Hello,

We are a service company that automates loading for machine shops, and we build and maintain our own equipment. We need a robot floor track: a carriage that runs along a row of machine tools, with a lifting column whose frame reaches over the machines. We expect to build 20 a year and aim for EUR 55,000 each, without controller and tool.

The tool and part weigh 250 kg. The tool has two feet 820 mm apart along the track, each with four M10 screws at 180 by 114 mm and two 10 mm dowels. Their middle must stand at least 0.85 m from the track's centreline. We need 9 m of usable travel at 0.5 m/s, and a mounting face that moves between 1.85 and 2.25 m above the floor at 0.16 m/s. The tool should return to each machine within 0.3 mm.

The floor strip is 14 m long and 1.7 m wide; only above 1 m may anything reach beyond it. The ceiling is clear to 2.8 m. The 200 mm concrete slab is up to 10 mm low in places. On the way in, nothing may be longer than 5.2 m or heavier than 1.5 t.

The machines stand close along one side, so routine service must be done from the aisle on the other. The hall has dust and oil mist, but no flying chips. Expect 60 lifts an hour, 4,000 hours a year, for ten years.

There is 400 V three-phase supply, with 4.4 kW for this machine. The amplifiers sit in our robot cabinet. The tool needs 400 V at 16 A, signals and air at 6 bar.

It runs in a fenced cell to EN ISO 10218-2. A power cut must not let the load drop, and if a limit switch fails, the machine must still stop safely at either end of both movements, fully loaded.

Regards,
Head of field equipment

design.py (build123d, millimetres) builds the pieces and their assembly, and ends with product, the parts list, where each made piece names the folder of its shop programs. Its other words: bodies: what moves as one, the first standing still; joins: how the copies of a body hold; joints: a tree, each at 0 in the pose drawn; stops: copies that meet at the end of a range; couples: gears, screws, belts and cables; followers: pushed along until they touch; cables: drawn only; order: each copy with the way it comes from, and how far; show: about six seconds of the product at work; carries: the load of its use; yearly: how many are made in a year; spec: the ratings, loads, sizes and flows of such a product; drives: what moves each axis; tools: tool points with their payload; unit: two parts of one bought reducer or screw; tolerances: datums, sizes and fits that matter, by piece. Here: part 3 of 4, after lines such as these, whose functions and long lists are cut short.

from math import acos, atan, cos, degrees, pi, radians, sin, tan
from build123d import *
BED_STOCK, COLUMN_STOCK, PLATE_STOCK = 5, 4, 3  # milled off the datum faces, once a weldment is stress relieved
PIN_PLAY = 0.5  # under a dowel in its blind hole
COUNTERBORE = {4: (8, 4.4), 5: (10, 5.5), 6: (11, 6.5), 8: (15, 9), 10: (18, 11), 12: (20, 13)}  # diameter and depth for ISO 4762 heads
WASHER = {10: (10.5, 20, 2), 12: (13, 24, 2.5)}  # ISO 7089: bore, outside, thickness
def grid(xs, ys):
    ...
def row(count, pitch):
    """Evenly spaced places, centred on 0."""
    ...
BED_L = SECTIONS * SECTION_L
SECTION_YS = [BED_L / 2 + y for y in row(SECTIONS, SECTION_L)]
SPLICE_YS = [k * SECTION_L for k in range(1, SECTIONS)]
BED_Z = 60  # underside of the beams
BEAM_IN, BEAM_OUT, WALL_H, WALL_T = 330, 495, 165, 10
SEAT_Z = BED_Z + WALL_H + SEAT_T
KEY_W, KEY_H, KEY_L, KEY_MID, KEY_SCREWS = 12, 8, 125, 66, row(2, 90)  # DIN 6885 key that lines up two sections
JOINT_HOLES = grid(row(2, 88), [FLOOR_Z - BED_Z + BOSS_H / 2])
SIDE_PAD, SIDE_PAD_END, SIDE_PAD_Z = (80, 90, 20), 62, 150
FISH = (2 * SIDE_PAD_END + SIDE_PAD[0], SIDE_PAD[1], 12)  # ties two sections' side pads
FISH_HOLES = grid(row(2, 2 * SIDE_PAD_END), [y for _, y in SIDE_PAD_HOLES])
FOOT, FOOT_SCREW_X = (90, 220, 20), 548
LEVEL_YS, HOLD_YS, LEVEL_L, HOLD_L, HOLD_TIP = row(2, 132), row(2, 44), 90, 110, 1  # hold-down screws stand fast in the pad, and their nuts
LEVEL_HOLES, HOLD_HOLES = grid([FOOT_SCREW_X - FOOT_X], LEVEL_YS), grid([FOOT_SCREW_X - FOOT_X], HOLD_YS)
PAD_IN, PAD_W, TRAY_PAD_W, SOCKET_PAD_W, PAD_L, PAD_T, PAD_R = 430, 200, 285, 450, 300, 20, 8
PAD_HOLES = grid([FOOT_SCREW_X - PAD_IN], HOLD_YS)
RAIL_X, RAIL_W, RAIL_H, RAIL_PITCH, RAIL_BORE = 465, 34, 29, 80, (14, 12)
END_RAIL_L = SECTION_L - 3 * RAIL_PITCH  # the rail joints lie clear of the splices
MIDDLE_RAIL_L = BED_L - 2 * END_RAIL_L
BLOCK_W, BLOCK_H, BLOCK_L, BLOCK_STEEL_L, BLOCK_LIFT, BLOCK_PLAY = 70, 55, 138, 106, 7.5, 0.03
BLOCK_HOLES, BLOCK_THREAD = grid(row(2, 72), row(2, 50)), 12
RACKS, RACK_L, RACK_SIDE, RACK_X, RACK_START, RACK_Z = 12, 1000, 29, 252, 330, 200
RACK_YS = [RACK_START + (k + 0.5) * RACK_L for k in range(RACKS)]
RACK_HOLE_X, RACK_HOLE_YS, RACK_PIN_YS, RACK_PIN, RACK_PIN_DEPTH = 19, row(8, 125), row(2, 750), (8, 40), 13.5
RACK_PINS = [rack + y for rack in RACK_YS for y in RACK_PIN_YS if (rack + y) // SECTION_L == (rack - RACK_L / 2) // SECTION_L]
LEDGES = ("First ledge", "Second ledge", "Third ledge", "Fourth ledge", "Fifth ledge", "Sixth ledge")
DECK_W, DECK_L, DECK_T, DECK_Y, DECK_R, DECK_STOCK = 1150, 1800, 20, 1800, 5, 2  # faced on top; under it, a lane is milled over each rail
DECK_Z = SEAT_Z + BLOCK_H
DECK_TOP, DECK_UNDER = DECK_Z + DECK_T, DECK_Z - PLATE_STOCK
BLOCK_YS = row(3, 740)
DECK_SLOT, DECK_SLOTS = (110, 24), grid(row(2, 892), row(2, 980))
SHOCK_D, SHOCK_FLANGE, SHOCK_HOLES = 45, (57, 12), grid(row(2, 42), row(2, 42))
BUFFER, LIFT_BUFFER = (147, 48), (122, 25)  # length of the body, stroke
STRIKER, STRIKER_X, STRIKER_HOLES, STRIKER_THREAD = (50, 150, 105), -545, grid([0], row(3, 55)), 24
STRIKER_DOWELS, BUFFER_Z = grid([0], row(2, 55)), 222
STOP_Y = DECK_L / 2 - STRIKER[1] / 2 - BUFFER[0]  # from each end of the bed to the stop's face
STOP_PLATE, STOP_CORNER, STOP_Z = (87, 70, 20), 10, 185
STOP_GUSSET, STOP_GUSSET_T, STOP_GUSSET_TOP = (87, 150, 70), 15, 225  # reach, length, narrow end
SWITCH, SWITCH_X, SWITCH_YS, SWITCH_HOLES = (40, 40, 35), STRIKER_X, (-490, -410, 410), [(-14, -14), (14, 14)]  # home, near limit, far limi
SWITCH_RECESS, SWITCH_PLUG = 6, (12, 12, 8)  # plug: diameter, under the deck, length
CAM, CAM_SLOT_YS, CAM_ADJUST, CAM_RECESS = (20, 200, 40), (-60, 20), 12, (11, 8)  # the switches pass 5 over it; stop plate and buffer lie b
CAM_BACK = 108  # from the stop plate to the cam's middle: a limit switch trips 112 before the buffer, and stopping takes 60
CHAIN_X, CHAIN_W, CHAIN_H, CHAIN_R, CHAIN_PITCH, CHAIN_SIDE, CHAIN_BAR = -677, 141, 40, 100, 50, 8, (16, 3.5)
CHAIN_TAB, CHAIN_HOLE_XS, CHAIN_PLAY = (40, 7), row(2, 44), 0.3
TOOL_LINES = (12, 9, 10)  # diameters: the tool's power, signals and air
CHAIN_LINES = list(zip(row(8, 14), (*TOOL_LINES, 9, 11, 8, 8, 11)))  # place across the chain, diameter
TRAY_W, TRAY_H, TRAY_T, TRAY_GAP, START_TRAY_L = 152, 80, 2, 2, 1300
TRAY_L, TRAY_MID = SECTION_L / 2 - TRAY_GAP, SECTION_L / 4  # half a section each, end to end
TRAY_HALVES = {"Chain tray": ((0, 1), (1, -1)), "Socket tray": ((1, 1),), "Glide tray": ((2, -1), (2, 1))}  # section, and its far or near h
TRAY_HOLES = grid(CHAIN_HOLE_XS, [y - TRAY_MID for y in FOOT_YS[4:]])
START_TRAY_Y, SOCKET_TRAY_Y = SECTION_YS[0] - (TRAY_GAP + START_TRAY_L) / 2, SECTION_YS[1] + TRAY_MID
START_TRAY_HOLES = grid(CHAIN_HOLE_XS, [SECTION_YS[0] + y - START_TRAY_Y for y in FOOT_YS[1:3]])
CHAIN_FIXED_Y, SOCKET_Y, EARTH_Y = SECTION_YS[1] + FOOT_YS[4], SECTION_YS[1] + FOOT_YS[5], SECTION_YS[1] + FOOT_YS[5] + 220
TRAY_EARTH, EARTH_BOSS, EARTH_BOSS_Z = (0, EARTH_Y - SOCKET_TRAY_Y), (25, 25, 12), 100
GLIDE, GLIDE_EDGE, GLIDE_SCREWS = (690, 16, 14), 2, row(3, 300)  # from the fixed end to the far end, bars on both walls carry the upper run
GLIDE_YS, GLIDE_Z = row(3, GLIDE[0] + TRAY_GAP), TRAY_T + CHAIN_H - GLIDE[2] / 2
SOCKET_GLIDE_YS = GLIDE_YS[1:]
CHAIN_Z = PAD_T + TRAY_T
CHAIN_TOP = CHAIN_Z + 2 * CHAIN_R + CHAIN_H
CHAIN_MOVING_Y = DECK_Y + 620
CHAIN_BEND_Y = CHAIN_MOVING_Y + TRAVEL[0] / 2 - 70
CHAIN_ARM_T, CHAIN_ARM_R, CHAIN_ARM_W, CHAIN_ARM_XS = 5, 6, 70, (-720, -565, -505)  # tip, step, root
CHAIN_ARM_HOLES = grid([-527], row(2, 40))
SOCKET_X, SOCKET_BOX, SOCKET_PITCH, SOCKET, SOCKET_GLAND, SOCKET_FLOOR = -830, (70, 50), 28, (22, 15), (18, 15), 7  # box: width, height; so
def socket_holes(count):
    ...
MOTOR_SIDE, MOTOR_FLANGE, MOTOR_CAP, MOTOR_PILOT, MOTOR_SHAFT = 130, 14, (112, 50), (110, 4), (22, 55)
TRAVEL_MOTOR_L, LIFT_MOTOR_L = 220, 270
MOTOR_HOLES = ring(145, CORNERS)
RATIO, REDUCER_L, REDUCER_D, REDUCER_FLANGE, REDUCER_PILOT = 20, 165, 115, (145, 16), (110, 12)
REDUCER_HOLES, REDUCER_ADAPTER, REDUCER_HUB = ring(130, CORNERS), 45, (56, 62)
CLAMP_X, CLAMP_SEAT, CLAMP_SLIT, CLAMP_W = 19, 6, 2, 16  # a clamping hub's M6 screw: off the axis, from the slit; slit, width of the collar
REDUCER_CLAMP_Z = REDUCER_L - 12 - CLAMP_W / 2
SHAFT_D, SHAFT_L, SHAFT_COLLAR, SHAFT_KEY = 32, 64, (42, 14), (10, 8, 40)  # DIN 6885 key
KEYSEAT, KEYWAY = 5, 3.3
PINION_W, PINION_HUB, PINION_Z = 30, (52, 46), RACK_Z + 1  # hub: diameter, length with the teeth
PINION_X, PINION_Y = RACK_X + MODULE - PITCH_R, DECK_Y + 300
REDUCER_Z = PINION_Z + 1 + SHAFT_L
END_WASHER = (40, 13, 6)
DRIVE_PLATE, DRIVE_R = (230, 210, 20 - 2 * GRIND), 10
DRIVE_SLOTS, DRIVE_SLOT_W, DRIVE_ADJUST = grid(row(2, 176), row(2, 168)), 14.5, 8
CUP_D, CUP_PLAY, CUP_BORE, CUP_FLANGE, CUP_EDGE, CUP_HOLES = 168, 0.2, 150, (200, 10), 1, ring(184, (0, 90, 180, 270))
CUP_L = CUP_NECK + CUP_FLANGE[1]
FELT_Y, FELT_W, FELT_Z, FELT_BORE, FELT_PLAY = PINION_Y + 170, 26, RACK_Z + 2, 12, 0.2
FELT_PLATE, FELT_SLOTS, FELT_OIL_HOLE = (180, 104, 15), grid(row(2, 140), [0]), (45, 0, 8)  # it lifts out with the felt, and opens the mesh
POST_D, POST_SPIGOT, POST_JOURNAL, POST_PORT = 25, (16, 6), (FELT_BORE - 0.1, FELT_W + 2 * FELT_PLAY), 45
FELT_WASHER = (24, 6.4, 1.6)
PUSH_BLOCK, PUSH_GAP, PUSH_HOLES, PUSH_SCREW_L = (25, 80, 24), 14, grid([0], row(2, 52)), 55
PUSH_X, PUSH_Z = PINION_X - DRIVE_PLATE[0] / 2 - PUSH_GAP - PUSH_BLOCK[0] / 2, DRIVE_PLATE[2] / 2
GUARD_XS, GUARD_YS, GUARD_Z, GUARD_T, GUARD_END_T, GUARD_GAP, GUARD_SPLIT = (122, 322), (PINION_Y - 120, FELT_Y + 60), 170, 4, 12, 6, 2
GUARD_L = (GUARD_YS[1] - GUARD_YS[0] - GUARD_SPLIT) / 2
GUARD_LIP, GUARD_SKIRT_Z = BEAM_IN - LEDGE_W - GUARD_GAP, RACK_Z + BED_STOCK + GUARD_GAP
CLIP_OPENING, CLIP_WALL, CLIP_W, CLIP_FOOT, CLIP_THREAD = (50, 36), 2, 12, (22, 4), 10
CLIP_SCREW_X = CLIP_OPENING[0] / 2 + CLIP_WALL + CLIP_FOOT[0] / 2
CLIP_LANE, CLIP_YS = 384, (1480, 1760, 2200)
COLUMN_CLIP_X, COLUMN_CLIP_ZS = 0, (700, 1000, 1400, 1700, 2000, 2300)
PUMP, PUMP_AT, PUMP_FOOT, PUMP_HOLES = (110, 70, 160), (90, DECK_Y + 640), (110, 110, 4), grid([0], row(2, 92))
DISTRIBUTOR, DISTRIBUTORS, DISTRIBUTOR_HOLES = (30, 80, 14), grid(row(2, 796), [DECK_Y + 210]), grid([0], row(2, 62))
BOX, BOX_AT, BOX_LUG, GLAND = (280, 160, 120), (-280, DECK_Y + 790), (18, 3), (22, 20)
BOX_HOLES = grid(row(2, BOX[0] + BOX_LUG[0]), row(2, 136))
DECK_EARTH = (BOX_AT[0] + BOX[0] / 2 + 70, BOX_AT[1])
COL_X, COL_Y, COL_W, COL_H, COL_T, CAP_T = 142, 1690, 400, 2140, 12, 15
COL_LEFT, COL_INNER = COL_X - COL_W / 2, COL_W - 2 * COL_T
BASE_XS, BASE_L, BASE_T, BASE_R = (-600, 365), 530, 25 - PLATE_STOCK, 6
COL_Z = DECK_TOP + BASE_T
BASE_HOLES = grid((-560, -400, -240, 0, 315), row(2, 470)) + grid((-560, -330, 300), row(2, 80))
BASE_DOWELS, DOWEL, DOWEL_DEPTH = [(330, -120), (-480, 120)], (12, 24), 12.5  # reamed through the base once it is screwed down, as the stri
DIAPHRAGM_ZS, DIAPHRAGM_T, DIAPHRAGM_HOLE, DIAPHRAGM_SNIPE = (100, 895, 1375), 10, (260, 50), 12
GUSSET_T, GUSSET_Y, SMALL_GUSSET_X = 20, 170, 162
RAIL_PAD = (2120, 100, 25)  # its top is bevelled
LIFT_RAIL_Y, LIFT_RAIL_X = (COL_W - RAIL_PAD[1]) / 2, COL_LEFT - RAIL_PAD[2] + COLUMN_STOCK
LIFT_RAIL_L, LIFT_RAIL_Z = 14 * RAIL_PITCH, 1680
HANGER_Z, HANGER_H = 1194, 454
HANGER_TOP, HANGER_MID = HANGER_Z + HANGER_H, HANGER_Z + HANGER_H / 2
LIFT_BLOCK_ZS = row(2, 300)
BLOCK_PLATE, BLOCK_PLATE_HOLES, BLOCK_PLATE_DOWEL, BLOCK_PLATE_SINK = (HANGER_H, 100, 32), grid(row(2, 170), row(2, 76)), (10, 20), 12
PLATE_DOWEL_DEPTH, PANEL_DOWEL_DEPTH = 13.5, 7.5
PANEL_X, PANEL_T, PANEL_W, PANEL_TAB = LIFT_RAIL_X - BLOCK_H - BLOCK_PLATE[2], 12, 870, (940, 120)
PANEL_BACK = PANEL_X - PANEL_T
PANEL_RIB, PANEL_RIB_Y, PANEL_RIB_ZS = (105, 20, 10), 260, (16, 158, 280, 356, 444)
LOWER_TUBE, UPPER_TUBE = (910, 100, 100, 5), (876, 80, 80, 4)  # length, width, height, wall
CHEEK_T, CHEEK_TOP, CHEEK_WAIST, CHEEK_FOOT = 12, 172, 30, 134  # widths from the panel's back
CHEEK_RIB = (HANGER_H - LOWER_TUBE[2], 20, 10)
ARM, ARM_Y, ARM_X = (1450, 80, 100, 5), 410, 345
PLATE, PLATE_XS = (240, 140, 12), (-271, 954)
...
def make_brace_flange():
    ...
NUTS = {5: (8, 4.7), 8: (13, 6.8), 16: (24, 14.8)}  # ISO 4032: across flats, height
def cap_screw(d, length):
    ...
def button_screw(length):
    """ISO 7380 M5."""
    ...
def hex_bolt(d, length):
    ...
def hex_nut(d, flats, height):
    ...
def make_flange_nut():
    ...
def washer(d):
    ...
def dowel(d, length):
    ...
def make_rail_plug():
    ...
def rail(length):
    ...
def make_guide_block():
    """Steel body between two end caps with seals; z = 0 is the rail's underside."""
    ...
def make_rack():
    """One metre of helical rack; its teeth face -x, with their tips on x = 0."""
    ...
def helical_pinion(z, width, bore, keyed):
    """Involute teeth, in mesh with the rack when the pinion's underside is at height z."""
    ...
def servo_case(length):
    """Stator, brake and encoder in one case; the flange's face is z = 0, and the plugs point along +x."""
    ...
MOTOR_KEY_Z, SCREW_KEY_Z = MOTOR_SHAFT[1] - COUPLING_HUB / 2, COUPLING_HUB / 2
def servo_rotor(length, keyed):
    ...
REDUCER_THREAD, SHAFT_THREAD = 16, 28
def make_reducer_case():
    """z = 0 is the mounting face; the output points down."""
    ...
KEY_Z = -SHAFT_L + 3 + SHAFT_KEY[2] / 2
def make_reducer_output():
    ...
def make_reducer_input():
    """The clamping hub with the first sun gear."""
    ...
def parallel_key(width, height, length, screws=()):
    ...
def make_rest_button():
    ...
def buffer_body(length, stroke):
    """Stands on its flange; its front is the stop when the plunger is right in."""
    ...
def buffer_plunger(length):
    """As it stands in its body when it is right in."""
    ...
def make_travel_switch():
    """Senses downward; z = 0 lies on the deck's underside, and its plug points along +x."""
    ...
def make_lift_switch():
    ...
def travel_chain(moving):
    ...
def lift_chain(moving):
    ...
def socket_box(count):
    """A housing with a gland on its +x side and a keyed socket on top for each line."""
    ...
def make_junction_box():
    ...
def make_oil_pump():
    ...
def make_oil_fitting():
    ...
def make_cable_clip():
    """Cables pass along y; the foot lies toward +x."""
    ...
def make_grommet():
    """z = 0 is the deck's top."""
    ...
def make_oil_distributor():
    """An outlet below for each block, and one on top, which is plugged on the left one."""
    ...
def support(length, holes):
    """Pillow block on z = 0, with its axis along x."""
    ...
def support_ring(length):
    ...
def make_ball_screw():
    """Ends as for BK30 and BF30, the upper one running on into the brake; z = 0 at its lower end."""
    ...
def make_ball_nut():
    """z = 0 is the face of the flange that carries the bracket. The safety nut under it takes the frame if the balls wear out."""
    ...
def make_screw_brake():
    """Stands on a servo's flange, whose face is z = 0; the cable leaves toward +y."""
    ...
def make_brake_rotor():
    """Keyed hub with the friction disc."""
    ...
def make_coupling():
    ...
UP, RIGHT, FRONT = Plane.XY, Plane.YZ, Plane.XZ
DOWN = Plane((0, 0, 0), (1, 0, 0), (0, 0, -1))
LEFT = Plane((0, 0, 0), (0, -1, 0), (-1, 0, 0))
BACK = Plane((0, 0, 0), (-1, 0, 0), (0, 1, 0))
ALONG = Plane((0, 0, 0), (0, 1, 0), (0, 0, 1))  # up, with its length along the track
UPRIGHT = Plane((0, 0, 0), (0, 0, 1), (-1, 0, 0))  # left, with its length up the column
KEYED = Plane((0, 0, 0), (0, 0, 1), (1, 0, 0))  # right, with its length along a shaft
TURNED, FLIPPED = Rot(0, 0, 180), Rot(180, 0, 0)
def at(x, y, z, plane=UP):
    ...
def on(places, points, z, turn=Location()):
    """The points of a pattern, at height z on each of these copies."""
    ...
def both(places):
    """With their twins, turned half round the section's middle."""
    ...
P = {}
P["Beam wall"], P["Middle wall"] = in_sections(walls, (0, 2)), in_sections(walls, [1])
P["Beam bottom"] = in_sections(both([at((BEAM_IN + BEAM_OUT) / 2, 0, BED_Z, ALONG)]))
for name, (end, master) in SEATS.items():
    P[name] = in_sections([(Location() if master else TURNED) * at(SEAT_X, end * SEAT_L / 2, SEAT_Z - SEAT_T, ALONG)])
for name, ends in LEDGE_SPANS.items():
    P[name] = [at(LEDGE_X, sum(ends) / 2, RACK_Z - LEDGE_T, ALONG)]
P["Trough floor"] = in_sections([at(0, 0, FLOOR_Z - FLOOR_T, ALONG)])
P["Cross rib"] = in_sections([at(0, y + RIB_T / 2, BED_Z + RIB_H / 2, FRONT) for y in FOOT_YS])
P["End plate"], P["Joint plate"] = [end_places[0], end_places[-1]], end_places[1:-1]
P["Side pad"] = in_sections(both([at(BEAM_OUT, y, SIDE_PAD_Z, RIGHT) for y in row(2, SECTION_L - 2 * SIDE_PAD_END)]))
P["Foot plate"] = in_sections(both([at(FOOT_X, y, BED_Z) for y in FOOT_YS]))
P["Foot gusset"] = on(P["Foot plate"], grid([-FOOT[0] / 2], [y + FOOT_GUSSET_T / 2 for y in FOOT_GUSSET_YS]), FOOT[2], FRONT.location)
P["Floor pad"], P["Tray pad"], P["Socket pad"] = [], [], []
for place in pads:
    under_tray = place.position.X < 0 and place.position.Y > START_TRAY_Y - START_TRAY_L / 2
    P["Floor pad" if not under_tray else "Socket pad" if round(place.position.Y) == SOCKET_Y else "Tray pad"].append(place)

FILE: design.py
P["Levelling screw"] = on(P["Foot plate"], LEVEL_HOLES, PAD_T + LEVEL_L - BED_Z)
P["Levelling nut"] = on(P["Foot plate"], LEVEL_HOLES, FOOT[2])
P["Hold-down screw"] = on(P["Foot plate"], HOLD_HOLES, HOLD_TIP + HOLD_L - BED_Z)
P["Hold-down nut"] = on(P["Foot plate"], HOLD_HOLES, FOOT[2])
P["Splice key"] = [at(0, y - KEY_H / 2, BED_Z + KEY_MID, Plane((0, 0, 0), (0, 0, 1), (0, 1, 0))) for y in SPLICE_YS]
P["Key screw"] = on(P["Splice key"], grid(KEY_SCREWS, [0]), KEY_H - COUNTERBORE[4][1])
P["Joint bolt"] = on(P["Joint plate"][::2], JOINT_HOLES, 0, FLIPPED)
P["Joint nut"] = on(P["Joint plate"][1::2], JOINT_HOLES, 0, FLIPPED)
P["Fish plate"] = [Pos(0, y, 0) * p for y in SPLICE_YS for p in both([at(BEAM_OUT + SIDE_PAD[2], 0, SIDE_PAD_Z, RIGHT)])]
P["Fish plate bolt"] = on(P["Fish plate"], FISH_HOLES, FISH[2])

P["End rail"] = [at(x, y, SEAT_Z, ALONG) for y in (END_RAIL_L / 2, BED_L - END_RAIL_L / 2) for x in (RAIL_X, -RAIL_X)]
P["Middle rail"] = [at(x, BED_L / 2, SEAT_Z, ALONG) for x in (RAIL_X, -RAIL_X)]
P["Rail screw"] = on(P["End rail"], rail_holes(END_RAIL_L), RAIL_H - RAIL_BORE[1]) + on(P["Middle rail"], rail_holes(MIDDLE_RAIL_L), RAIL_H - RAIL_BORE[1])
P["Rail plug"] = on(P["Rail screw"], [(0, 0)], RAIL_BORE[1])
P["Rack"] = [at(RACK_X, y, RACK_Z) for y in RACK_YS]
P["Rack screw"] = on(P["Rack"], grid([RACK_HOLE_X], RACK_HOLE_YS), RACK_SIDE - COUNTERBORE[8][1])
P["Rack pin"] = [at(RACK_X + RACK_HOLE_X, y, RACK_Z + PIN_PLAY - RACK_PIN_DEPTH) for y in RACK_PINS]

stop_back = STOP_Y - STOP_PLATE[2]
P["Stop plate"] = [at(-BEAM_OUT, y, STOP_Z, BACK) for y in (stop_back, BED_L - STOP_Y)]
P["Stop gusset"] = [at(-BEAM_OUT, stop_back, STOP_GUSSET_TOP - STOP_GUSSET_T) * TURNED, at(-BEAM_OUT, BED_L - stop_back, STOP_GUSSET_TOP, DOWN) * TURNED]
P["Buffer"] = [at(STRIKER_X, STOP_Y, BUFFER_Z, BACK), at(STRIKER_X, BED_L - STOP_Y, BUFFER_Z, FRONT)]
P["Buffer screw"] = on(P["Buffer"], SHOCK_HOLES, SHOCK_FLANGE[1])
P["Switch cam"] = [at(SWITCH_X, stop_back - CAM_BACK, STOP_GUSSET_TOP) * TURNED, at(SWITCH_X, BED_L - stop_back + CAM_BACK, STOP_GUSSET_TOP)]
P["Cam screw"] = on(P["Switch cam"], grid([0], CAM_SLOT_YS), CAM[2] - CAM_RECESS[1])

P["Start tray"] = [at(CHAIN_X, START_TRAY_Y, PAD_T)]
for name, halves in TRAY_HALVES.items():
    P[name] = [at(CHAIN_X, SECTION_YS[k] + way * TRAY_MID, PAD_T) * (TURNED if way < 0 else Location()) for k, way in halves]
tray_holes = on(P["Start tray"], START_TRAY_HOLES, TRAY_T) + on(P["Chain tray"] + P["Socket tray"] + P["Glide tray"], TRAY_HOLES, TRAY_T)
P["Tray screw"] = [p for p in tray_holes if round(p.position.Y) != CHAIN_FIXED_Y]
glide_xs = row(2, TRAY_W - 2 * TRAY_T - GLIDE[1])
P["Glide bar"] = on(P["Socket tray"], grid(glide_xs, SOCKET_GLIDE_YS), GLIDE_Z, ALONG.location) + on(P["Glide tray"], grid(glide_xs, GLIDE_YS), GLIDE_Z, ALONG.location)
P["Glide screw"] = [at(CHAIN_X + way * TRAY_W / 2, bar.position.Y + y, bar.position.Z, plane) for way, plane in ((-1, LEFT), (1, RIGHT)) for bar in P["Glide bar"] if way * (bar.position.X - CHAIN_X) > 0 for y in GLIDE_SCREWS]
P["Earth boss"] = [at(-BEAM_OUT, EARTH_Y, EARTH_BOSS_Z, LEFT)]
P["Bed earth screw"] = on(P["Earth boss"], [(0, 0)], EARTH_BOSS[2])
P["Tray earth screw"], P["Tray earth nut"] = on(P["Socket tray"], [TRAY_EARTH], TRAY_T), on(P["Socket tray"], [TRAY_EARTH], 0, FLIPPED)
P["Socket box"] = [at(SOCKET_X, SOCKET_Y, PAD_T)]
P["Socket screw"] = on(P["Socket box"], socket_holes(len(CHAIN_LINES)), SOCKET_FLOOR)
P["Drag chain"] = [at(CHAIN_X, CHAIN_BEND_Y, CHAIN_Z, RIGHT)]
P["Chain foot screw"] = on([at(CHAIN_X, CHAIN_FIXED_Y, CHAIN_Z)], grid(CHAIN_HOLE_XS, [0]), CHAIN_TAB[1])
BED = list(P)

deck = at(0, DECK_Y, DECK_Z)
P["Deck"] = [deck]
P["Guide block"] = [at(x, DECK_Y + y, SEAT_Z, ALONG) * (TURNED if y > 0 else Location()) for x, y in grid((RAIL_X, -RAIL_X), BLOCK_YS)]  # a hand reaches each oil inlet from the side
P["Block screw"] = on([deck], DECK_BLOCK_HOLES, DECK_T - COUNTERBORE[8][1])
P["Striker"] = [at(STRIKER_X, DECK_Y, DECK_Z)]
P["Striker screw"] = on([deck], DECK_STRIKER_HOLES, DECK_T - COUNTERBORE[12][1])
P["Striker dowel"] = on(P["Striker"], STRIKER_DOWELS, -DOWEL[1] / 2)
P["Travel switch"] = [at(SWITCH_X, DECK_Y + y, DECK_Z) for y in SWITCH_YS]
P["Switch screw"] = on(P["Travel switch"], SWITCH_HOLES, SWITCH_RECESS - SWITCH[2], FLIPPED)
P["Chain arm"], P["Chain loop"] = [at(0, CHAIN_MOVING_Y, CHAIN_TOP)], P["Drag chain"]
P["Chain arm screw"] = on(P["Chain arm"], CHAIN_ARM_HOLES, CHAIN_ARM_DROP, FLIPPED)
P["Chain head screw"] = on([at(CHAIN_X, CHAIN_MOVING_Y, CHAIN_TOP)], grid(CHAIN_HOLE_XS, [0]), CHAIN_ARM_T)
drive, reducer = at(PINION_X, PINION_Y, DECK_TOP), at(PINION_X, PINION_Y, REDUCER_Z)
travel_motor = at(PINION_X, PINION_Y, REDUCER_Z + REDUCER_L, DOWN) * TURNED
P["Drive plate"], P["Drive cup"] = [drive], [reducer * Pos(0, 0, -REDUCER_PILOT[1])]
P["Cup screw"] = on(P["Drive cup"], CUP_HOLES, CUP_L)
P["Drive washer"] = on([drive], DRIVE_SLOTS, DRIVE_PLATE[2])
P["Drive screw"] = on([drive], DRIVE_SLOTS, DRIVE_PLATE[2] + WASHER[12][2])
P["Reducer case"], P["Travel servo case"] = [reducer], [travel_motor]
P["Reducer screw"] = on([reducer], REDUCER_HOLES, -REDUCER_PILOT[1], FLIPPED)
P["Travel servo screw"] = on([travel_motor], MOTOR_HOLES, -MOTOR_FLANGE, FLIPPED)
felt = at(PINION_X, FELT_Y, FELT_Z)
P["Felt plate"], P["Felt post"] = [at(PINION_X, FELT_Y, DECK_TOP)], [felt]
P["Felt plate washer"] = on(P["Felt plate"], FELT_SLOTS, FELT_PLATE[2])
P["Felt plate screw"] = on(P["Felt plate washer"], [(0, 0)], WASHER[10][2])
P["Oil fitting"] = [felt * at(POST_D / 2, 0, POST_PORT, RIGHT)]
P["Post screw"] = on(P["Felt plate"], [(0, 0)], FELT_PLATE[2])
P["Felt washer"], P["Felt screw"] = [felt * FLIPPED], [felt * Pos(0, 0, -FELT_WASHER[2]) * FLIPPED]
P["Push block"] = [at(PUSH_X, PINION_Y, DECK_TOP)]
P["Push block screw"] = on(P["Push block"], PUSH_HOLES, PUSH_BLOCK[2])
P["Push screw"] = [at(PINION_X - DRIVE_PLATE[0] / 2 - PUSH_SCREW_L, PINION_Y, DECK_TOP + PUSH_Z, LEFT)]
P["Push nut"] = [at(PUSH_X - PUSH_BLOCK[0] / 2, PINION_Y, DECK_TOP + PUSH_Z, LEFT)]
P["Guard end"] = [at(0, y, 0, FRONT) for y in (GUARD_YS[0], GUARD_YS[1] + GUARD_END_T)]
guard_ys = (GUARD_YS[0] + GUARD_L / 2, GUARD_YS[1] - GUARD_L / 2)
P["Guard pan"], P["Guard skirt"] = [at(GUARD_XS[0], y, GUARD_Z) for y in guard_ys], [at(GUARD_XS[1] - GUARD_T, y, GUARD_SKIRT_Z, RIGHT) for y in guard_ys]
P["Guard screw"] = on([deck], DECK_GUARD_HOLES, DECK_T - COUNTERBORE[6][1])
P["Grommet"] = on([deck], DECK_SLOTS[1:2], DECK_T)
P["Cable clip"] = [at(way * CLIP_LANE, y, DECK_UNDER, DOWN) * turn for way, turn in ((-1, Location()), (1, TURNED)) for y in CLIP_YS]
P["Cable clip"] += [at(COLUMN_CLIP_X, COL_Y + COL_W / 2, z, BACK) for z in COLUMN_CLIP_ZS]
P["Clip screw"] = on(P["Cable clip"], [(CLIP_SCREW_X, 0)], CLIP_FOOT[1])
P["Oil pump"], P["Oil distributor"], P["Junction box"] = [at(*PUMP_AT, DECK_TOP)], [at(*place, DECK_TOP) for place in DISTRIBUTORS], [at(*BOX_AT, DECK_TOP)]
P["Box screw"] = on(P["Oil pump"], PUMP_HOLES, PUMP_FOOT[2]) + on(P["Junction box"], BOX_HOLES, BOX_LUG[1])
P["Deck earth screw"] = [at(*DECK_EARTH, DECK_TOP)]
P["Distributor screw"] = on(P["Oil distributor"], DISTRIBUTOR_HOLES, DISTRIBUTOR[2])

base = at(COL_X, COL_Y, DECK_TOP)
col_front, col_back, col_right = COL_Y - COL_W / 2, COL_Y + COL_W / 2, COL_X + COL_W / 2
P["Column base"] = [base]
P["Column screw"] = on([base], BASE_HOLES, BASE_T - COUNTERBORE[12][1])
P["Column dowel"] = on([base], BASE_DOWELS, -DOWEL[1] / 2)
P["Front wall"], P["Back wall"] = [at(COL_X, col_front + COL_T, COL_Z, FRONT)], [at(COL_X, col_back, COL_Z, FRONT)]
P["Side wall"], P["Rail wall"] = [at(col_right - COL_T, COL_Y, COL_Z, RIGHT)], [at(COL_LEFT, COL_Y, COL_Z, RIGHT)]
P["Column cap"] = [at(COL_X, COL_Y, COL_Z + COL_H)]
P["Diaphragm"] = [at(COL_X, COL_Y, COL_Z + z) for z in DIAPHRAGM_ZS]
P["Rail pad"] = [at(COL_LEFT, COL_Y + y, COL_Z + RAIL_PAD[0] / 2, UPRIGHT) for y in (-LIFT_RAIL_Y, LIFT_RAIL_Y)]
P["Fixed bearing pad"], P["Free bearing pad"] = [at(COL_LEFT, COL_Y, BK_Z, UPRIGHT)], [at(COL_LEFT, COL_Y, BF_Z, UPRIGHT)]
P["Motor pad"] = [at(COL_LEFT, COL_Y, LIFT_MOTOR_Z, UPRIGHT), at(COL_LEFT, COL_Y, BRAKE_Z, UPRIGHT) * TURNED]
P["Buffer shelf"] = [at(COL_LEFT, COL_Y, z) for z in (SHELF_ZS[0] - SHELF[2], SHELF_ZS[1])]
P["Lift buffer"] = [at(LIFT_BUFFER_X, COL_Y + y, z, plane) for z, plane in zip(SHELF_ZS, (UP, DOWN)) for y in LIFT_BUFFER_YS]
P["Lift buffer screw"] = on(P["Lift buffer"], SHOCK_HOLES, SHOCK_FLANGE[1])
P["Chain lug"] = [at(LIFT_CHAIN_X - LUG[2], col_back + LUG[0] / 2, LIFT_CHAIN_ZS[0], RIGHT)]
P["Lift chain"] = [at(LIFT_CHAIN_X, LIFT_CHAIN_Y, LIFT_CHAIN_BEND_Z, Plane((0, 0, 0), (0, 0, 1), (0, 1, 0)))]
P["Lug screw"], P["Lug nut"] = on(P["Chain lug"], LUG_HOLES, LUG[2] + CHAIN_TAB[1]), on(P["Chain lug"], LUG_HOLES, 0, FLIPPED)
P["Long gusset"] = [at(COL_LEFT - RAIL_PAD[2], COL_Y + y - GUSSET_T / 2, COL_Z, BACK) for y in (-GUSSET_Y, GUSSET_Y)]
P["Side gusset"] = [at(col_right, COL_Y + y + GUSSET_T / 2, COL_Z, FRONT) for y in (-GUSSET_Y, GUSSET_Y)]
P["Small gusset"] = [Pos(COL_X, COL_Y, 0) * p for p in both([at(x - GUSSET_T / 2, COL_W / 2, COL_Z, RIGHT) for x in (-SMALL_GUSSET_X, SMALL_GUSSET_X)])]
P["Lift rail"] = [at(LIFT_RAIL_X, COL_Y + y, LIFT_RAIL_Z, UPRIGHT) for y in (-LIFT_RAIL_Y, LIFT_RAIL_Y)]
P["Lift rail screw"] = on(P["Lift rail"], rail_holes(LIFT_RAIL_L), RAIL_H - RAIL_BORE[1])
P["Lift rail plug"] = on(P["Lift rail"], rail_holes(LIFT_RAIL_L), RAIL_H)
P["Fixed support"], P["Free support"] = on(P["Fixed bearing pad"], [(0, 0)], BEARING_PAD[2]), on(P["Free bearing pad"], [(0, 0)], BEARING_PAD[2])
P["Support screw"] = on(P["Fixed support"], BK_HOLES, SUPPORT[2] - COUNTERBORE[12][1]) + on(P["Free support"], BF_HOLES, SUPPORT[2] - COUNTERBORE[12][1])
lift_motor = at(SCREW_X, COL_Y, LIFT_MOTOR_Z) * TURNED
P["Motor plate"], P["Lift servo case"] = [at(SCREW_X, COL_Y, LIFT_MOTOR_Z), at(SCREW_X, COL_Y, BRAKE_Z, DOWN)], [lift_motor]
P["Motor plate screw"] = on(P["Motor pad"], MOTOR_PAD_HOLES, MOTOR_PAD[2] + MOTOR_PLATE_EAR[1])
P["Lift servo screw"] = on([lift_motor], MOTOR_HOLES, -MOTOR_FLANGE, FLIPPED)
P["Screw brake"] = [at(SCREW_X, COL_Y, BRAKE_Z)]
P["Brake screw"] = on(P["Screw brake"], MOTOR_HOLES, MOTOR_FLANGE)
sensor_y = col_back + STOP_BAR[2] + SENSOR_Y

P["Stop bar"] = [at(STOP_BAR_X, col_front, z, FRONT) for z in STOP_BAR_ZS] + [at(STOP_BAR_X, col_back, z, BACK) * TURNED for z in STOP_BAR_ZS]
P["Stop dowel"] = on(P["Stop bar"], STOP_BAR_DOWEL, -STOP_DOWEL[1] / 2)
P["Stop bar screw"] = on(P["Stop bar"], STOP_BAR_HOLES, STOP_BAR[2] - COUNTERBORE[10][1])
P["Rest button"] = [at(BUTTON_X, COL_Y + y, z + way * STOP_BAR[1] / 2, plane) for y in row(2, COL_W + STOP_BAR[2]) for z, way, plane in zip(STOP_BAR_ZS, (1, -1), (UP, DOWN))]
P["Sensor bracket"] = [at(0, col_back + STOP_BAR[2], z, BACK) * TURNED for z in STOP_BAR_ZS]
P["Sensor bracket screw"] = on(P["Sensor bracket"], grid(STOP_BAR_TAP_XS, [0]), SENSOR_BRACKET_T)
sensor_zs, sensor_face = (STOP_BAR_ZS[0] + SENSOR_ZS[1], STOP_BAR_ZS[1] + SENSOR_ZS[0]), PANEL_X + SENSOR_GAP
P["Lift switch"] = [at(sensor_face, sensor_y, z, RIGHT) for z in sensor_zs]
P["Switch nut"] = [at(SENSOR_BRACKET_XS[0] + dx, sensor_y, z, plane) for dx, plane in ((SENSOR_BRACKET_T, RIGHT), (0, LEFT)) for z in sensor_zs]
CARRIAGE = list(P)[len(BED):]

P["Lift block"] = [at(LIFT_RAIL_X, COL_Y + y, HANGER_MID + z, UPRIGHT) * (TURNED if z < 0 else Location()) for y, z in grid((-LIFT_RAIL_Y, LIFT_RAIL_Y), LIFT_BLOCK_ZS)]  # greased from below and above the hanger
P["Block plate"] = [at(LIFT_RAIL_X - BLOCK_H, COL_Y + y, HANGER_MID, UPRIGHT) for y in (-LIFT_RAIL_Y, LIFT_RAIL_Y)]
P["Lift block screw"] = on(P["Block plate"], BLOCK_PLATE_BORES, BLOCK_PLATE[2] - BLOCK_PLATE_SINK)
P["Ball nut"], P["Nut bracket"] = [at(SCREW_X, COL_Y, NUT_Z)], [at(SCREW_X, COL_Y, NUT_Z)]
P["Ball nut screw"] = on(P["Ball nut"], NUT_HOLES, -NUT_FLANGE[2], FLIPPED)
P["Nut shim"] = [at(PANEL_X, COL_Y, HANGER_MID, RIGHT)]
panel = at(PANEL_BACK, COL_Y, HANGER_Z, RIGHT)
P["Hanger panel"] = [panel]
P["Panel screw"], P["Nut bracket screw"] = on([panel], PANEL_PLATE_HOLES, 0, FLIPPED), on([panel], PANEL_NUT_HOLES, 0, FLIPPED)
P["Panel dowel"] = on([panel], PANEL_DOWELS, PANEL_T - PANEL_DOWEL_DEPTH + PIN_PLAY)
P["Panel rib"] = [at(PANEL_X + PLATE_STOCK + PANEL_RIB[1] / 2, COL_Y + y, HANGER_Z + z - PANEL_RIB[2] / 2, ALONG) for y, z in grid((-PANEL_RIB_Y, PANEL_RIB_Y), PANEL_RIB_ZS)]
P["Lower tube"] = [at(PANEL_BACK - LOWER_TUBE[1] / 2, COL_Y, HANGER_Z + LOWER_TUBE[2] / 2, ALONG)]
P["Upper tube"] = [at(PANEL_BACK - UPPER_TUBE[1] / 2, COL_Y, HANGER_TOP - UPPER_TUBE[2] / 2, ALONG)]
P["Hanger cheek"] = [at(PANEL_BACK, COL_Y + y, HANGER_Z, FRONT) for y in (-UPPER_TUBE[0] / 2, UPPER_TUBE[0] / 2 + CHEEK_T)]
P["Cheek rib"] = [at(PLATE_XS[0] + CHEEK_RIB[2] / 2, COL_Y + y, HANGER_TOP - CHEEK_RIB[0] / 2, UPRIGHT) for y in row(2, UPPER_TUBE[0] + 2 * CHEEK_T + CHEEK_RIB[1])]
arm_ys = (COL_Y - ARM_Y, COL_Y + ARM_Y)
P["Hanger flange"] = [at(PLATE_XS[0], y, HANGER_TOP) for y in arm_ys]
P["Arm"] = [at(ARM_X, y, ARM_Z + ARM[2] / 2) for y in arm_ys]
P["Cross member"] = [at(x, COL_Y, ARM_Z + CROSS[2] / 2, ALONG) for x in CROSS_XS]
P["Mount plate"] = [at(x, y, ARM_Z + ARM[2]) for x, y in grid(PLATE_XS, arm_ys)] + [at(PLATE_XS[1], y, ARM_Z, DOWN) for y in arm_ys]
P["Rear plate"] = [at(PLATE_XS[0], y, ARM_Z, DOWN) for y in arm_ys]
P["Arm rib"] = [at(x - ARM_RIB[2] / 2, y + side, ARM_Z + ARM[2] / 2, RIGHT) for x, y in grid(PLATE_XS, arm_ys) for side in row(2, ARM[1] + ARM_RIB[0])]
P["Arm cap"] = [arm * p for arm in P["Arm"] for p in both([at(ARM[0] / 2, 0, 0, RIGHT)])]
P["Brace"] = [at(BRACE_X, y, BRACE_Z, FRONT) * Rot(0, 0, BRACE_ANGLE) for y in arm_ys]
P["Brace foot"] = [at(BRACE_X, y, BRACE_Z, LEFT) for y in arm_ys]
P["Brace flange"] = [at(PLATE_XS[1], y, HANGER_TOP) for y in arm_ys]
frame_bolts = on(P["Hanger flange"], REAR_HOLES, 0, FLIPPED) + on(P["Brace flange"], TIP_HOLES, 0, FLIPPED) + on(P["Brace foot"], BRACE_FOOT_HOLES, 0, FLIPPED)
P["Frame washer"], P["Frame screw"] = frame_bolts, on(frame_bolts, [(0, 0)], WASHER[10][2])
P["Frame dowel"] = on(P["Hanger flange"], REAR_DOWELS, 0) + on(P["Brace flange"], TIP_DOWELS, 0) + on(P["Brace foot"], FOOT_DOWELS, 0)
lift_loop_x = LIFT_CHAIN_X + 2 * CHAIN_R + CHAIN_H
P["Chain lug"].append(at(lift_loop_x + LUG[2], arm_ys[1] - ARM[1] / 2 - LUG[0] / 2, LIFT_CHAIN_ZS[1], LEFT))
P["Lift loop"], P["Lift loop screw"] = P["Lift chain"], on(P["Chain lug"][1:], LUG_HOLES, 0, FLIPPED)
P["Tool box"] = [at(TOOL_BOX_X, arm_ys[1], ARM_Z + ARM[2]) * Rot(0, 0, -90)]
P["Tool box screw"] = on(P["Tool box"], socket_holes(len(TOOL_LINES)), SOCKET_FLOOR)
FRAME = list(P)[len(BED) + len(CARRIAGE):]

PLUNGERS = {"Buffer": (BUFFER[1], [BUFFER[1]] * 2), "Lift buffer": (LIFT_BUFFER[1], [LIFT_BUFFER_SPARE] * 2 + [LIFT_BUFFER[1]] * 2)}  # stroke, and how far each stands out
for name, (_, outs) in PLUNGERS.items():
    P[f"{name} plunger"] = [place * Pos(0, 0, out) for place, out in zip(P[name], outs)]

pinion = at(PINION_X, PINION_Y, PINION_Z)
P["Reducer output"], P["Pinion"], P["Pinion spacer"] = [reducer], [pinion], [pinion * Pos(0, 0, PINION_HUB[1])]
P["Pinion key"] = [reducer * at(SHAFT_D / 2 - KEYSEAT, 0, KEY_Z, KEYED)]
P["End washer"], P["Pinion screw"] = [pinion * FLIPPED], [pinion * Pos(0, 0, -END_WASHER[2]) * FLIPPED]
P["Reducer input"], P["Travel servo rotor"] = [reducer], [travel_motor]
P["Hub screw"] = [reducer * at(CLAMP_X, CLAMP_SEAT, REDUCER_CLAMP_Z, BACK)]
P["Felt pinion"] = [felt * Pos(0, 0, FELT_PLAY)]
P["Ball screw"], P["Lock nut"] = [at(SCREW_X, COL_Y, SCREW_Z) * TURNED], [at(SCREW_X, COL_Y, SCREW_Z + SCREW_END[1])]
P["Fixed support ring"], P["Free support ring"] = [at(SCREW_X, COL_Y, BK_Z)], [at(SCREW_X, COL_Y, BF_Z)]
P["Coupling"], P["Lift servo rotor"] = [at(SCREW_X, COL_Y, COUPLING_Z)], [lift_motor]
P["Brake rotor"] = [at(SCREW_X, COL_Y, BRAKE_Z)]
P["Lift key"] = [shaft * at(SCREW_END[0] / 2 - LIFT_KEYSEAT, 0, z, KEYED) for shaft, z in ((lift_motor, MOTOR_KEY_Z), (P["Ball screw"][0], SCREW_KEY_Z), (P["Ball screw"][0], BRAKE_KEY_Z))]
P["Coupling screw"] = [P["Coupling"][0] * at(CLAMP_X, CLAMP_SEAT, z, BACK) for z in COUPLING_CLAMP_ZS]


def placed(piece, shape):
    return [place * shape for place in P[piece]]


if __name__ == "__main__":
    assembly = Compound(children=[
        *placed("Beam wall", make_beam_wall()),  # Beam wall
        *placed("Middle wall", make_middle_wall()),  # Middle wall
        *placed("Beam bottom", make_beam_bottom()),  # Beam bottom
        *placed("Near master seat", seat(*SEATS["Near master seat"])),  # Near master seat
        *placed("Far master seat", seat(*SEATS["Far master seat"])),  # Far master seat
        *placed("Near rail seat", seat(*SEATS["Near rail seat"])),  # Near rail seat
        *placed("Far rail seat", seat(*SEATS["Far rail seat"])),  # Far rail seat
        *placed("First ledge", ledge("First ledge")),  # First ledge
        *placed("Second ledge", ledge("Second ledge")),  # Second ledge
        *placed("Third ledge", ledge("Third ledge")),  # Third ledge
        *placed("Fourth ledge", ledge("Fourth ledge")),  # Fourth ledge
        *placed("Fifth ledge", ledge("Fifth ledge")),  # Fifth ledge
        *placed("Sixth ledge", ledge("Sixth ledge")),  # Sixth ledge
        *placed("Trough floor", make_trough_floor()),  # Trough floor
        *placed("Cross rib", make_cross_rib()),  # Cross rib
        *placed("End plate", make_end_plate()),  # End plate
        *placed("Joint plate", make_joint_plate()),  # Joint plate
        *placed("Side pad", make_side_pad()),  # Side pad
        *placed("Foot plate", make_foot_plate()),  # Foot plate
        *placed("Foot gusset", make_foot_gusset()),  # Foot gusset
        *placed("Floor pad", make_floor_pad()),  # Floor pad
        *placed("Tray pad", make_tray_pad()),  # Tray pad
        *placed("Socket pad", make_socket_pad()),  # Socket pad
        *placed("Fish plate", make_fish_plate()),  # Fish plate
        *placed("Stop plate", make_stop_plate()),  # Stop plate
        *placed("Stop gusset", make_stop_gusset()),  # Stop gusset
        *placed("Switch cam", make_switch_cam()),  # Switch cam
        *placed("Chain tray", make_chain_tray()),  # Chain tray
        *placed("Socket tray", make_socket_tray()),  # Socket tray
        *placed("Start tray", make_start_tray()),  # Start tray
        *placed("Glide tray", make_glide_tray()),  # Glide tray
        *placed("Glide bar", make_glide_bar()),  # Glide bar
        *placed("Earth boss", make_earth_boss()),  # Earth boss
        *placed("Deck", make_deck()),  # Deck
        *placed("Striker", make_striker()),  # Striker
        *placed("Chain arm", make_chain_arm()),  # Chain arm
        *placed("Drive plate", make_drive_plate()),  # Drive plate
        *placed("Drive cup", make_drive_cup()),  # Drive cup
        *placed("Felt plate", make_felt_plate()),  # Felt plate
        *placed("Felt post", make_felt_post()),  # Felt post
        *placed("Push block", make_push_block()),  # Push block
        *placed("Pinion spacer", make_pinion_spacer()),  # Pinion spacer
        *placed("End washer", make_end_washer()),  # End washer
        *placed("Guard end", make_guard_end()),  # Guard end
        *placed("Guard pan", make_guard_pan()),  # Guard pan
        *placed("Guard skirt", make_guard_skirt()),  # Guard skirt
        *placed("Column base", make_column_base()),  # Column base
        *placed("Front wall", make_front_wall()),  # Front wall
        *placed("Back wall", make_back_wall()),  # Back wall
        *placed("Side wall", make_side_wall()),  # Side wall
        *placed("Rail wall", make_rail_wall()),  # Rail wall
        *placed("Column cap", make_column_cap()),  # Column cap
        *placed("Diaphragm", make_diaphragm()),  # Diaphragm
        *placed("Rail pad", make_rail_pad()),  # Rail pad
        *placed("Fixed bearing pad", make_fixed_bearing_pad()),  # Fixed bearing pad
        *placed("Free bearing pad", make_free_bearing_pad()),  # Free bearing pad
        *placed("Motor pad", make_motor_pad()),  # Motor pad
        *placed("Buffer shelf", make_buffer_shelf()),  # Buffer shelf
        *placed("Chain lug", make_chain_lug()),  # Chain lug
        *placed("Long gusset", make_long_gusset()),  # Long gusset
        *placed("Side gusset", make_side_gusset()),  # Side gusset
        *placed("Small gusset", make_small_gusset()),  # Small gusset
        *placed("Motor plate", make_motor_plate()),  # Motor plate
        *placed("Stop bar", make_stop_bar()),  # Stop bar
        *placed("Sensor bracket", make_sensor_bracket()),  # Sensor bracket
        *placed("Block plate", make_block_plate()),  # Block plate
        *placed("Nut bracket", make_nut_bracket()),  # Nut bracket
        *placed("Nut shim", make_nut_shim()),  # Nut shim
        *placed("Hanger panel", make_hanger_panel()),  # Hanger panel
        *placed("Panel rib", make_panel_rib()),  # Panel rib
        *placed("Lower tube", make_lower_tube()),  # Lower tube
        *placed("Upper tube", make_upper_tube()),  # Upper tube
        *placed("Hanger cheek", make_hanger_cheek()),  # Hanger cheek
        *placed("Cheek rib", make_cheek_rib()),  # Cheek rib
        *placed("Hanger flange", make_hanger_flange()),  # Hanger flange
        *placed("Arm", make_arm()),  # Arm
        *placed("Cross member", make_cross_member()),  # Cross member
        *placed("Mount plate", make_mount_plate()),  # Mount plate
        *placed("Rear plate", make_rear_plate()),  # Rear plate
        *placed("Arm rib", make_arm_rib()),  # Arm rib
        *placed("Arm cap", make_arm_cap()),  # Arm cap
        *placed("Brace", make_brace()),  # Brace
        *placed("Brace foot", make_brace_foot()),  # Brace foot
        *placed("Brace flange", make_brace_flange()),  # Brace flange
        *placed("End rail", rail(END_RAIL_L)),  # End rail
        *placed("Middle rail", rail(MIDDLE_RAIL_L)),  # Middle rail
        *placed("Lift rail", rail(LIFT_RAIL_L)),  # Lift rail
        *placed("Guide block", make_guide_block()),  # Guide block
        *placed("Lift block", make_guide_block()),  # Lift block
        *placed("Rail plug", make_rail_plug()),  # Rail plug
        *placed("Lift rail plug", make_rail_plug()),  # Lift rail plug
        *placed("Rack", make_rack()),  # Rack
        *placed("Pinion", helical_pinion(PINION_Z, PINION_W, SHAFT_D, True)),  # Pinion
        *placed("Felt pinion", helical_pinion(FELT_Z + FELT_PLAY, FELT_W, FELT_BORE, False)),  # Felt pinion
        *placed("Reducer case", make_reducer_case()),  # Reducer case
        *placed("Reducer input", make_reducer_input()),  # Reducer input
        *placed("Reducer output", make_reducer_output()),  # Reducer output
        *placed("Travel servo case", servo_case(TRAVEL_MOTOR_L)),  # Travel servo case
        *placed("Travel servo rotor", servo_rotor(TRAVEL_MOTOR_L, False)),  # Travel servo rotor
        *placed("Lift servo case", servo_case(LIFT_MOTOR_L)),  # Lift servo case
        *placed("Lift servo rotor", servo_rotor(LIFT_MOTOR_L, True)),  # Lift servo rotor
        *placed("Coupling", make_coupling()),  # Coupling
        *placed("Screw brake", make_screw_brake()),  # Screw brake
        *placed("Brake rotor", make_brake_rotor()),  # Brake rotor
        *placed("Ball screw", make_ball_screw()),  # Ball screw
        *placed("Ball nut", make_ball_nut()),  # Ball nut
        *placed("Fixed support", support(BK_L, BK_HOLES)),  # Fixed support
        *placed("Fixed support ring", support_ring(BK_L)),  # Fixed support ring
        *placed("Free support", support(BF_L, BF_HOLES)),  # Free support
        *placed("Free support ring", support_ring(BF_L)),  # Free support ring
        *placed("Lock nut", collar(LOCK_NUT[0], JOURNAL_D, LOCK_NUT[1])),  # Lock nut
        *placed("Buffer", buffer_body(*BUFFER)),  # Buffer
        *placed("Buffer plunger", buffer_plunger(BUFFER[0])),  # Buffer plunger
        *placed("Lift buffer", buffer_body(*LIFT_BUFFER)),  # Lift buffer
        *placed("Lift buffer plunger", buffer_plunger(LIFT_BUFFER[0])),  # Lift buffer plunger
        *placed("Rest button", make_rest_button()),  # Rest button
        *placed("Travel switch", make_travel_switch()),  # Travel switch
        *placed("Lift switch", make_lift_switch()),  # Lift switch
        *placed("Switch nut", hex_nut(SENSOR_D, 17, 4)),  # Switch nut
        *placed("Drag chain", travel_chain(False)),  # Drag chain
        *placed("Chain loop", travel_chain(True)),  # Chain loop
        *placed("Lift chain", lift_chain(False)),  # Lift chain
        *placed("Lift loop", lift_chain(True)),  # Lift loop
        *placed("Socket box", socket_box(len(CHAIN_LINES))),  # Socket box
        *placed("Tool box", socket_box(len(TOOL_LINES))),  # Tool box
        *placed("Junction box", make_junction_box()),  # Junction box
        *placed("Oil pump", make_oil_pump()),  # Oil pump
        *placed("Oil distributor", make_oil_distributor()),  # Oil distributor
        *placed("Oil fitting", make_oil_fitting()),  # Oil fitting
        *placed("Cable clip", make_cable_clip()),  # Cable clip
        *placed("Grommet", make_grommet()),  # Grommet
        *placed("Splice key", parallel_key(KEY_W, KEY_H, KEY_L, KEY_SCREWS)),  # Splice key
        *placed("Key screw", cap_screw(4, 12)),  # Key screw
        *placed("Pinion key", parallel_key(*SHAFT_KEY)),  # Pinion key
        *placed("Lift key", parallel_key(*LIFT_KEY)),  # Lift key
        *placed("Levelling screw", hex_bolt(16, LEVEL_L)),  # Levelling screw
        *placed("Levelling nut", hex_nut(16, *NUTS[16])),  # Levelling nut
        *placed("Hold-down screw", hex_bolt(16, HOLD_L)),  # Hold-down screw
        *placed("Hold-down nut", make_flange_nut()),  # Hold-down nut
        *placed("Joint bolt", hex_bolt(16, 60)),  # Joint bolt
        *placed("Joint nut", hex_nut(16, *NUTS[16])),  # Joint nut
        *placed("Fish plate bolt", hex_bolt(16, 30)),  # Fish plate bolt
        *placed("Rail screw", cap_screw(8, 30)),  # Rail screw
        *placed("Rack screw", cap_screw(8, 35)),  # Rack screw
        *placed("Rack pin", dowel(*RACK_PIN)),  # Rack pin
        *placed("Cam screw", cap_screw(6, 45)),  # Cam screw

        *placed("Buffer screw", cap_screw(8, 30)),  # Buffer screw
        *placed("Tray screw", button_screw(12)),  # Tray screw
        *placed("Socket screw", button_screw(20)),  # Socket screw
        *placed("Chain foot screw", button_screw(20)),  # Chain foot screw
        *placed("Block screw", cap_screw(8, 20)),  # Block screw
        *placed("Striker screw", cap_screw(12, 25)),  # Striker screw
        *placed("Striker dowel", dowel(*DOWEL)),  # Striker dowel
        *placed("Switch screw", cap_screw(5, 40)),  # Switch screw
        *placed("Chain arm screw", cap_screw(8, 20)),  # Chain arm screw
        *placed("Chain head screw", button_screw(12)),  # Chain head screw
        *placed("Drive washer", washer(12)),  # Drive washer
        *placed("Drive screw", cap_screw(12, 40)),  # Drive screw
        *placed("Cup screw", cap_screw(8, 25)),  # Cup screw
        *placed("Reducer screw", cap_screw(8, 25)),  # Reducer screw
        *placed("Travel servo screw", cap_screw(8, 30)),  # Travel servo screw
        *placed("Post screw", cap_screw(10, 25)),  # Post screw
        *placed("Felt plate washer", washer(10)),  # Felt plate washer
        *placed("Felt plate screw", cap_screw(10, 35)),  # Felt plate screw
        *placed("Felt washer", collar(*FELT_WASHER)),  # Felt washer
        *placed("Felt screw", cap_screw(6, 10)),  # Felt screw
        *placed("Push block screw", cap_screw(8, 40)),  # Push block screw
        *placed("Push screw", hex_bolt(8, PUSH_SCREW_L)),  # Push screw
        *placed("Push nut", hex_nut(8, *NUTS[8])),  # Push nut
        *placed("Box screw", cap_screw(6, 16)),  # Box screw
        *placed("Distributor screw", cap_screw(6, 25)),  # Distributor screw
        *placed("Deck earth screw", cap_screw(6, 12)),  # Deck earth screw
        *placed("Tray earth screw", button_screw(12)),  # Tray earth screw
        *placed("Tray earth nut", hex_nut(5, *NUTS[5])),  # Tray earth nut
        *placed("Bed earth screw", cap_screw(6, 10)),  # Bed earth screw
        *placed("Glide screw", button_screw(16)),  # Glide screw
        *placed("Guard screw", cap_screw(6, 30)),  # Guard screw
        *placed("Clip screw", button_screw(12)),  # Clip screw
        *placed("Stop dowel", dowel(*STOP_DOWEL)),  # Stop dowel
        *placed("Column screw", cap_screw(12, 25)),  # Column screw
        *placed("Column dowel", dowel(*DOWEL)),  # Column dowel
        *placed("Lift rail screw", cap_screw(8, 30)),  # Lift rail screw
        *placed("Support screw", cap_screw(12, 80)),  # Support screw
        *placed("Lift buffer screw", cap_screw(8, 30)),  # Lift buffer screw
        *placed("Motor plate screw", cap_screw(10, 40)),  # Motor plate screw
        *placed("Lift servo screw", cap_screw(8, 30)),  # Lift servo screw
        *placed("Brake screw", cap_screw(8, 30)),  # Brake screw
        *placed("Stop bar screw", cap_screw(10, 25)),  # Stop bar screw
        *placed("Sensor bracket screw", cap_screw(6, 16)),  # Sensor bracket screw
        *placed("Lift block screw", cap_screw(8, 30)),  # Lift block screw
        *placed("Ball nut screw", cap_screw(8, 30)),  # Ball nut screw
        *placed("Panel screw", cap_screw(12, 35)),  # Panel screw
        *placed("Nut bracket screw", cap_screw(12, 35)),  # Nut bracket screw
        *placed("Panel dowel", dowel(*BLOCK_PLATE_DOWEL)),  # Panel dowel
        *placed("Frame washer", washer(10)),  # Frame washer
        *placed("Frame screw", cap_screw(10, 25)),  # Frame screw
        *placed("Frame dowel", dowel(*FRAME_DOWEL)),  # Frame dowel
        *placed("Lug screw", button_screw(25)),  # Lug screw
        *placed("Lug nut", hex_nut(5, *NUTS[5])),  # Lug nut
        *placed("Lift loop screw", button_screw(16)),  # Lift loop screw
        *placed("Tool box screw", button_screw(16)),  # Tool box screw
        *placed("Pinion screw", cap_screw(12, 30)),  # Pinion screw
        *placed("Hub screw", cap_screw(6, 20)),  # Hub screw
        *placed("Coupling screw", cap_screw(6, 20)),  # Coupling screw
    ])

# ================= The product

STANDARD = {
    "Levelling screw": "ISO4017 M16x90", "Levelling nut": "ISO4032 M16", "Hold-down screw": "ISO4017 M16x110", "Joint bolt": "ISO4017 M16x60", "Joint nut": "ISO4032 M16",
    "Fish plate bolt": "ISO4017 M16x30", "Rail screw": "ISO4762 M8x30", "Rack screw": "ISO4762 M8x35", "Rack pin": "ISO2338 8x40",
    "Cam screw": "ISO4762 M6x45", "Tray screw": "ISO7380 M5x12", "Socket screw": "ISO7380 M5x20", "Chain foot screw": "ISO7380 M5x20", "Block screw": "ISO4762 M8x20",
    "Striker screw": "ISO4762 M12x25", "Switch screw": "ISO4762 M5x40", "Chain arm screw": "ISO4762 M8x20", "Chain head screw": "ISO7380 M5x12",
    "Drive washer": "ISO7089 M12", "Drive screw": "ISO4762 M12x40", "Reducer screw": "ISO4762 M8x25", "Travel servo screw": "ISO4762 M8x30", "Post screw": "ISO4762 M10x25",
    "Felt screw": "ISO4762 M6x10", "Push block screw": "ISO4762 M8x40", "Push screw": "ISO4017 M8x55", "Push nut": "ISO4032 M8",
    "Box screw": "ISO4762 M6x16", "Distributor screw": "ISO4762 M6x25", "Column screw": "ISO4762 M12x25", "Column dowel": "ISO2338 12x24",
    "Lift rail screw": "ISO4762 M8x30", "Support screw": "ISO4762 M12x80", "Motor plate screw": "ISO4762 M10x40", "Lift servo screw": "ISO4762 M8x30", "Brake screw": "ISO4762 M8x30",
    "Stop bar screw": "ISO4762 M10x25", "Sensor bracket screw": "ISO4762 M6x16", "Lift block screw": "ISO4762 M8x30", "Ball nut screw": "ISO4762 M8x30",
    "Panel screw": "ISO4762 M12x35", "Nut bracket screw": "ISO4762 M12x35", "Panel dowel": "ISO2338 10x20", "Frame washer": "ISO7089 M10", "Frame screw": "ISO4762 M10x25",
    "Pinion screw": "ISO4762 M12x30", "Key screw": "ISO4762 M4x12", "Hub screw": "ISO4762 M6x20", "Coupling screw": "ISO4762 M6x20",
    "Deck earth screw": "ISO4762 M6x12", "Tray earth screw": "ISO7380 M5x12", "Tray earth nut": "ISO4032 M5", "Bed earth screw": "ISO4762 M6x10",
    "Glide screw": "ISO7380 M5x16", "Guard screw": "ISO4762 M6x30", "Clip screw": "ISO7380 M5x12",
    "Buffer screw": "ISO4762 M8x30", "Lift buffer screw": "ISO4762 M8x30", "Striker dowel": "ISO2338 12x24", "Frame dowel": "ISO2338 10x24", "Cup screw": "ISO4762 M8x25",
    "Felt plate washer": "ISO7089 M10", "Felt plate screw": "ISO4762 M10x35", "Lug screw": "ISO7380 M5x25", "Lug nut": "ISO4032 M5", "Lift loop screw": "ISO7380 M5x16", "Tool box screw": "ISO7380 M5x16",
}
WHITE, GREY, DARK, BLACK, ZINC = "#e2e0db paint", "#c2c1bf paint", "#62645f paint", "blackened steel", "zinc steel"
FINISHES = {
    WHITE: ["Beam wall", "Middle wall", "Beam bottom", *SEATS, *LEDGES, "Trough floor", "Cross rib", "Joint plate", "Foot plate", "Foot gusset", "Fish plate", "Stop plate", "Stop gusset", "Earth boss", "Deck", "Guard end", "Guard pan", "Guard skirt"],
    ZINC: ["Start tray", *TRAY_HALVES],
    "black plastic": ["Glide bar"],
    "steel": ["Nut shim"],
    DARK: ["End plate", "Side pad"],
    GREY: ["Column base", "Front wall", "Back wall", "Side wall", "Rail wall", "Column cap", "Diaphragm", "Rail pad", "Fixed bearing pad", "Free bearing pad", "Motor pad", "Buffer shelf", "Chain lug", "Long gusset", "Side gusset", "Small gusset",
           "Hanger panel", "Panel rib", "Lower tube", "Upper tube", "Hanger cheek", "Cheek rib", "Hanger flange", "Arm", "Cross member", "Mount plate", "Rear plate", "Arm rib", "Arm cap", "Brace", "Brace foot", "Brace flange"],
    BLACK: ["Floor pad", "Tray pad", "Socket pad", "Switch cam", "Striker", "Chain arm", "Drive plate", "Drive cup", "Felt plate", "Felt post", "Push block", "Pinion spacer", "End washer", "Motor plate", "Stop bar", "Sensor bracket", "Block plate", "Nut bracket"],
}
MATERIALS = {**dict.fromkeys(("Deck", *SEATS, "Stop bar"), "structural steel S355"), **dict.fromkeys(("Felt post", "Pinion spacer", "End washer"), "steel C45"),
             "Glide bar": "acetal (POM)", **dict.fromkeys(FINISHES[ZINC], "galvanised steel DX51D")}
MADE = {name: {"folder": name.lower().replace(" ", "_"), "material": MATERIALS.get(name, "mild steel S235"), "finish": finish} for finish, names in FINISHES.items() for name in names}


def thread(d, pitch, points, z0, z1, male=False):
    return [{"male": male, "d": d, "pitch": pitch, "from": [x, y, z0], "to": [x, y, z1]} for x, y in points]


MADE["Foot plate"]["threads"] = thread(16, 2, LEVEL_HOLES, 0, FOOT[2])
for name in ("Floor pad", "Tray pad", "Socket pad"):
    MADE[name]["threads"] = thread(16, 2, PAD_HOLES, 0, PAD_T)


def clamp_threads(zs):
    return [{"male": False, "d": 6, "pitch": 1, "from": [CLAMP_X, -CLAMP_SLIT / 2, z], "to": [CLAMP_X, -CLAMP_X, z]} for z in zs]


def chain_threads(length, holes):
    top = 2 * CHAIN_R + CHAIN_H
    return [{"male": False, "d": 5, "pitch": 0.8, "from": [length, top, z], "to": [length, top - CHAIN_TAB[1], z]} for z in holes]


def unit(name, material, finish, grams, threads=None):
    return {"bought": name, "material": material, "finish": finish, "grams": grams, **({"threads": threads} if threads else {})}


SERVO = "AC servo motor 400 V 2 kW, 130 frame, 9.5 N m to 2000 rpm, 3000 rpm at most, with 24 V 12 N m holding brake and absolute encoder"
LIFT_SERVO = "AC servo motor 400 V 2.3 kW, 130 frame, 15 N m to 1500 rpm, keyed shaft, with 24 V 20 N m holding brake and absolute encoder"
SCREW_BRAKE = "spring-applied safety brake 24 V 1.5 A, 20 N m, housed, on a 130 servo flange, with keyed hub, bore 22"
REDUCER = "planetary reducer 20:1, two stages, 115 frame, 260 N m, 5 arcmin"
RACK_SET = "helical rack and pinion set, module 3, 20 teeth, hardened and ground, with felt oiling pinion"
BALL_SCREW = "ball screw 40 x 10 C5, ends machined, with flanged nut Ca 53 kN, wipers, grease nipple and safety nut"
CHAIN = "cable drag chain 26 x 125, R100, 5.9 m, for gliding, with strain relief in both ends and brass inserts in the moving one"
LIFT_CHAIN = "cable drag chain 26 x 50, R100, 1.2 m, with strain relief in both ends and brass inserts in the moving one"
BK = "ball screw support bearing, BK30 section, three 60 degree thrust rows, Ca 47.5 kN, 86 kN permissible"
BF = "ball screw support bearing BF30"
SHOCK = "hydraulic shock absorber M45, adjustable, 48 stroke, 850 J, with return spring and rear flange"
LIFT_SHOCK = "hydraulic shock absorber M45 for low speed, 25 stroke, 425 J, with return spring and rear flange"
RAIL_KG_M, STEEL, AXIS = 6.3, "bearing steel 100Cr6", [(0, 0)]
guide_block = unit("linear guide block HGH35HA, preloaded, with seals", STEEL, "dark grey steel", 1920, thread(8, 1.25, BLOCK_HOLES, BLOCK_H, BLOCK_H - BLOCK_THREAD))
rail_plug = unit("rail hole plug C8", "acetal (POM)", "#8d8880 plastic", 0.8)
BOUGHT = {
    **{name: unit(f"linear guide rail HGR35 x {length}", STEEL, "steel", RAIL_KG_M * length) for name, length in (("End rail", END_RAIL_L), ("Middle rail", MIDDLE_RAIL_L), ("Lift rail", LIFT_RAIL_L))},
    "Guide block": guide_block, "Lift block": guide_block, "Rail plug": rail_plug, "Lift rail plug": rail_plug,
    "Rack": unit(RACK_SET, "steel C45", BLACK, 5700),
    "Pinion": unit(RACK_SET, "case-hardening steel 16MnCr5", "steel", 700),
    "Felt pinion": unit(RACK_SET, "felt", "#d9d2bc felt", 30),
    "Reducer case": unit(REDUCER, "alloy steel 42CrMo4", "aluminium", 5600, thread(8, 1.25, REDUCER_HOLES, 0, REDUCER_FLANGE[1]) + thread(8, 1.25, MOTOR_HOLES, REDUCER_L, REDUCER_L - REDUCER_THREAD - 4)),
    "Reducer output": unit(REDUCER, "alloy steel 42CrMo4", "steel", 2400, thread(12, 1.75, AXIS, -SHAFT_L, SHAFT_THREAD - SHAFT_L)),
    "Reducer input": unit(REDUCER, "alloy steel 42CrMo4", "steel", 1300, clamp_threads([REDUCER_CLAMP_Z])),
    "Travel servo case": unit(SERVO, "aluminium A380", "black paint", 7400), "Travel servo rotor": unit(SERVO, "steel C45", "steel", 2600),
    "Lift servo case": unit(LIFT_SERVO, "aluminium A380", "black paint", 10200), "Lift servo rotor": unit(LIFT_SERVO, "steel C45", "steel", 3800),
    "Screw brake": unit(SCREW_BRAKE, "steel C45", BLACK, 4800), "Brake rotor": unit(SCREW_BRAKE, "steel C45", "steel", 600),
    "Coupling": unit("backlash-free jaw coupling with keyed clamping hubs, 55 x 78, bores 22, 60 N m", "aluminium 7075-T6", "aluminium", 370, clamp_threads(COUPLING_CLAMP_ZS)),
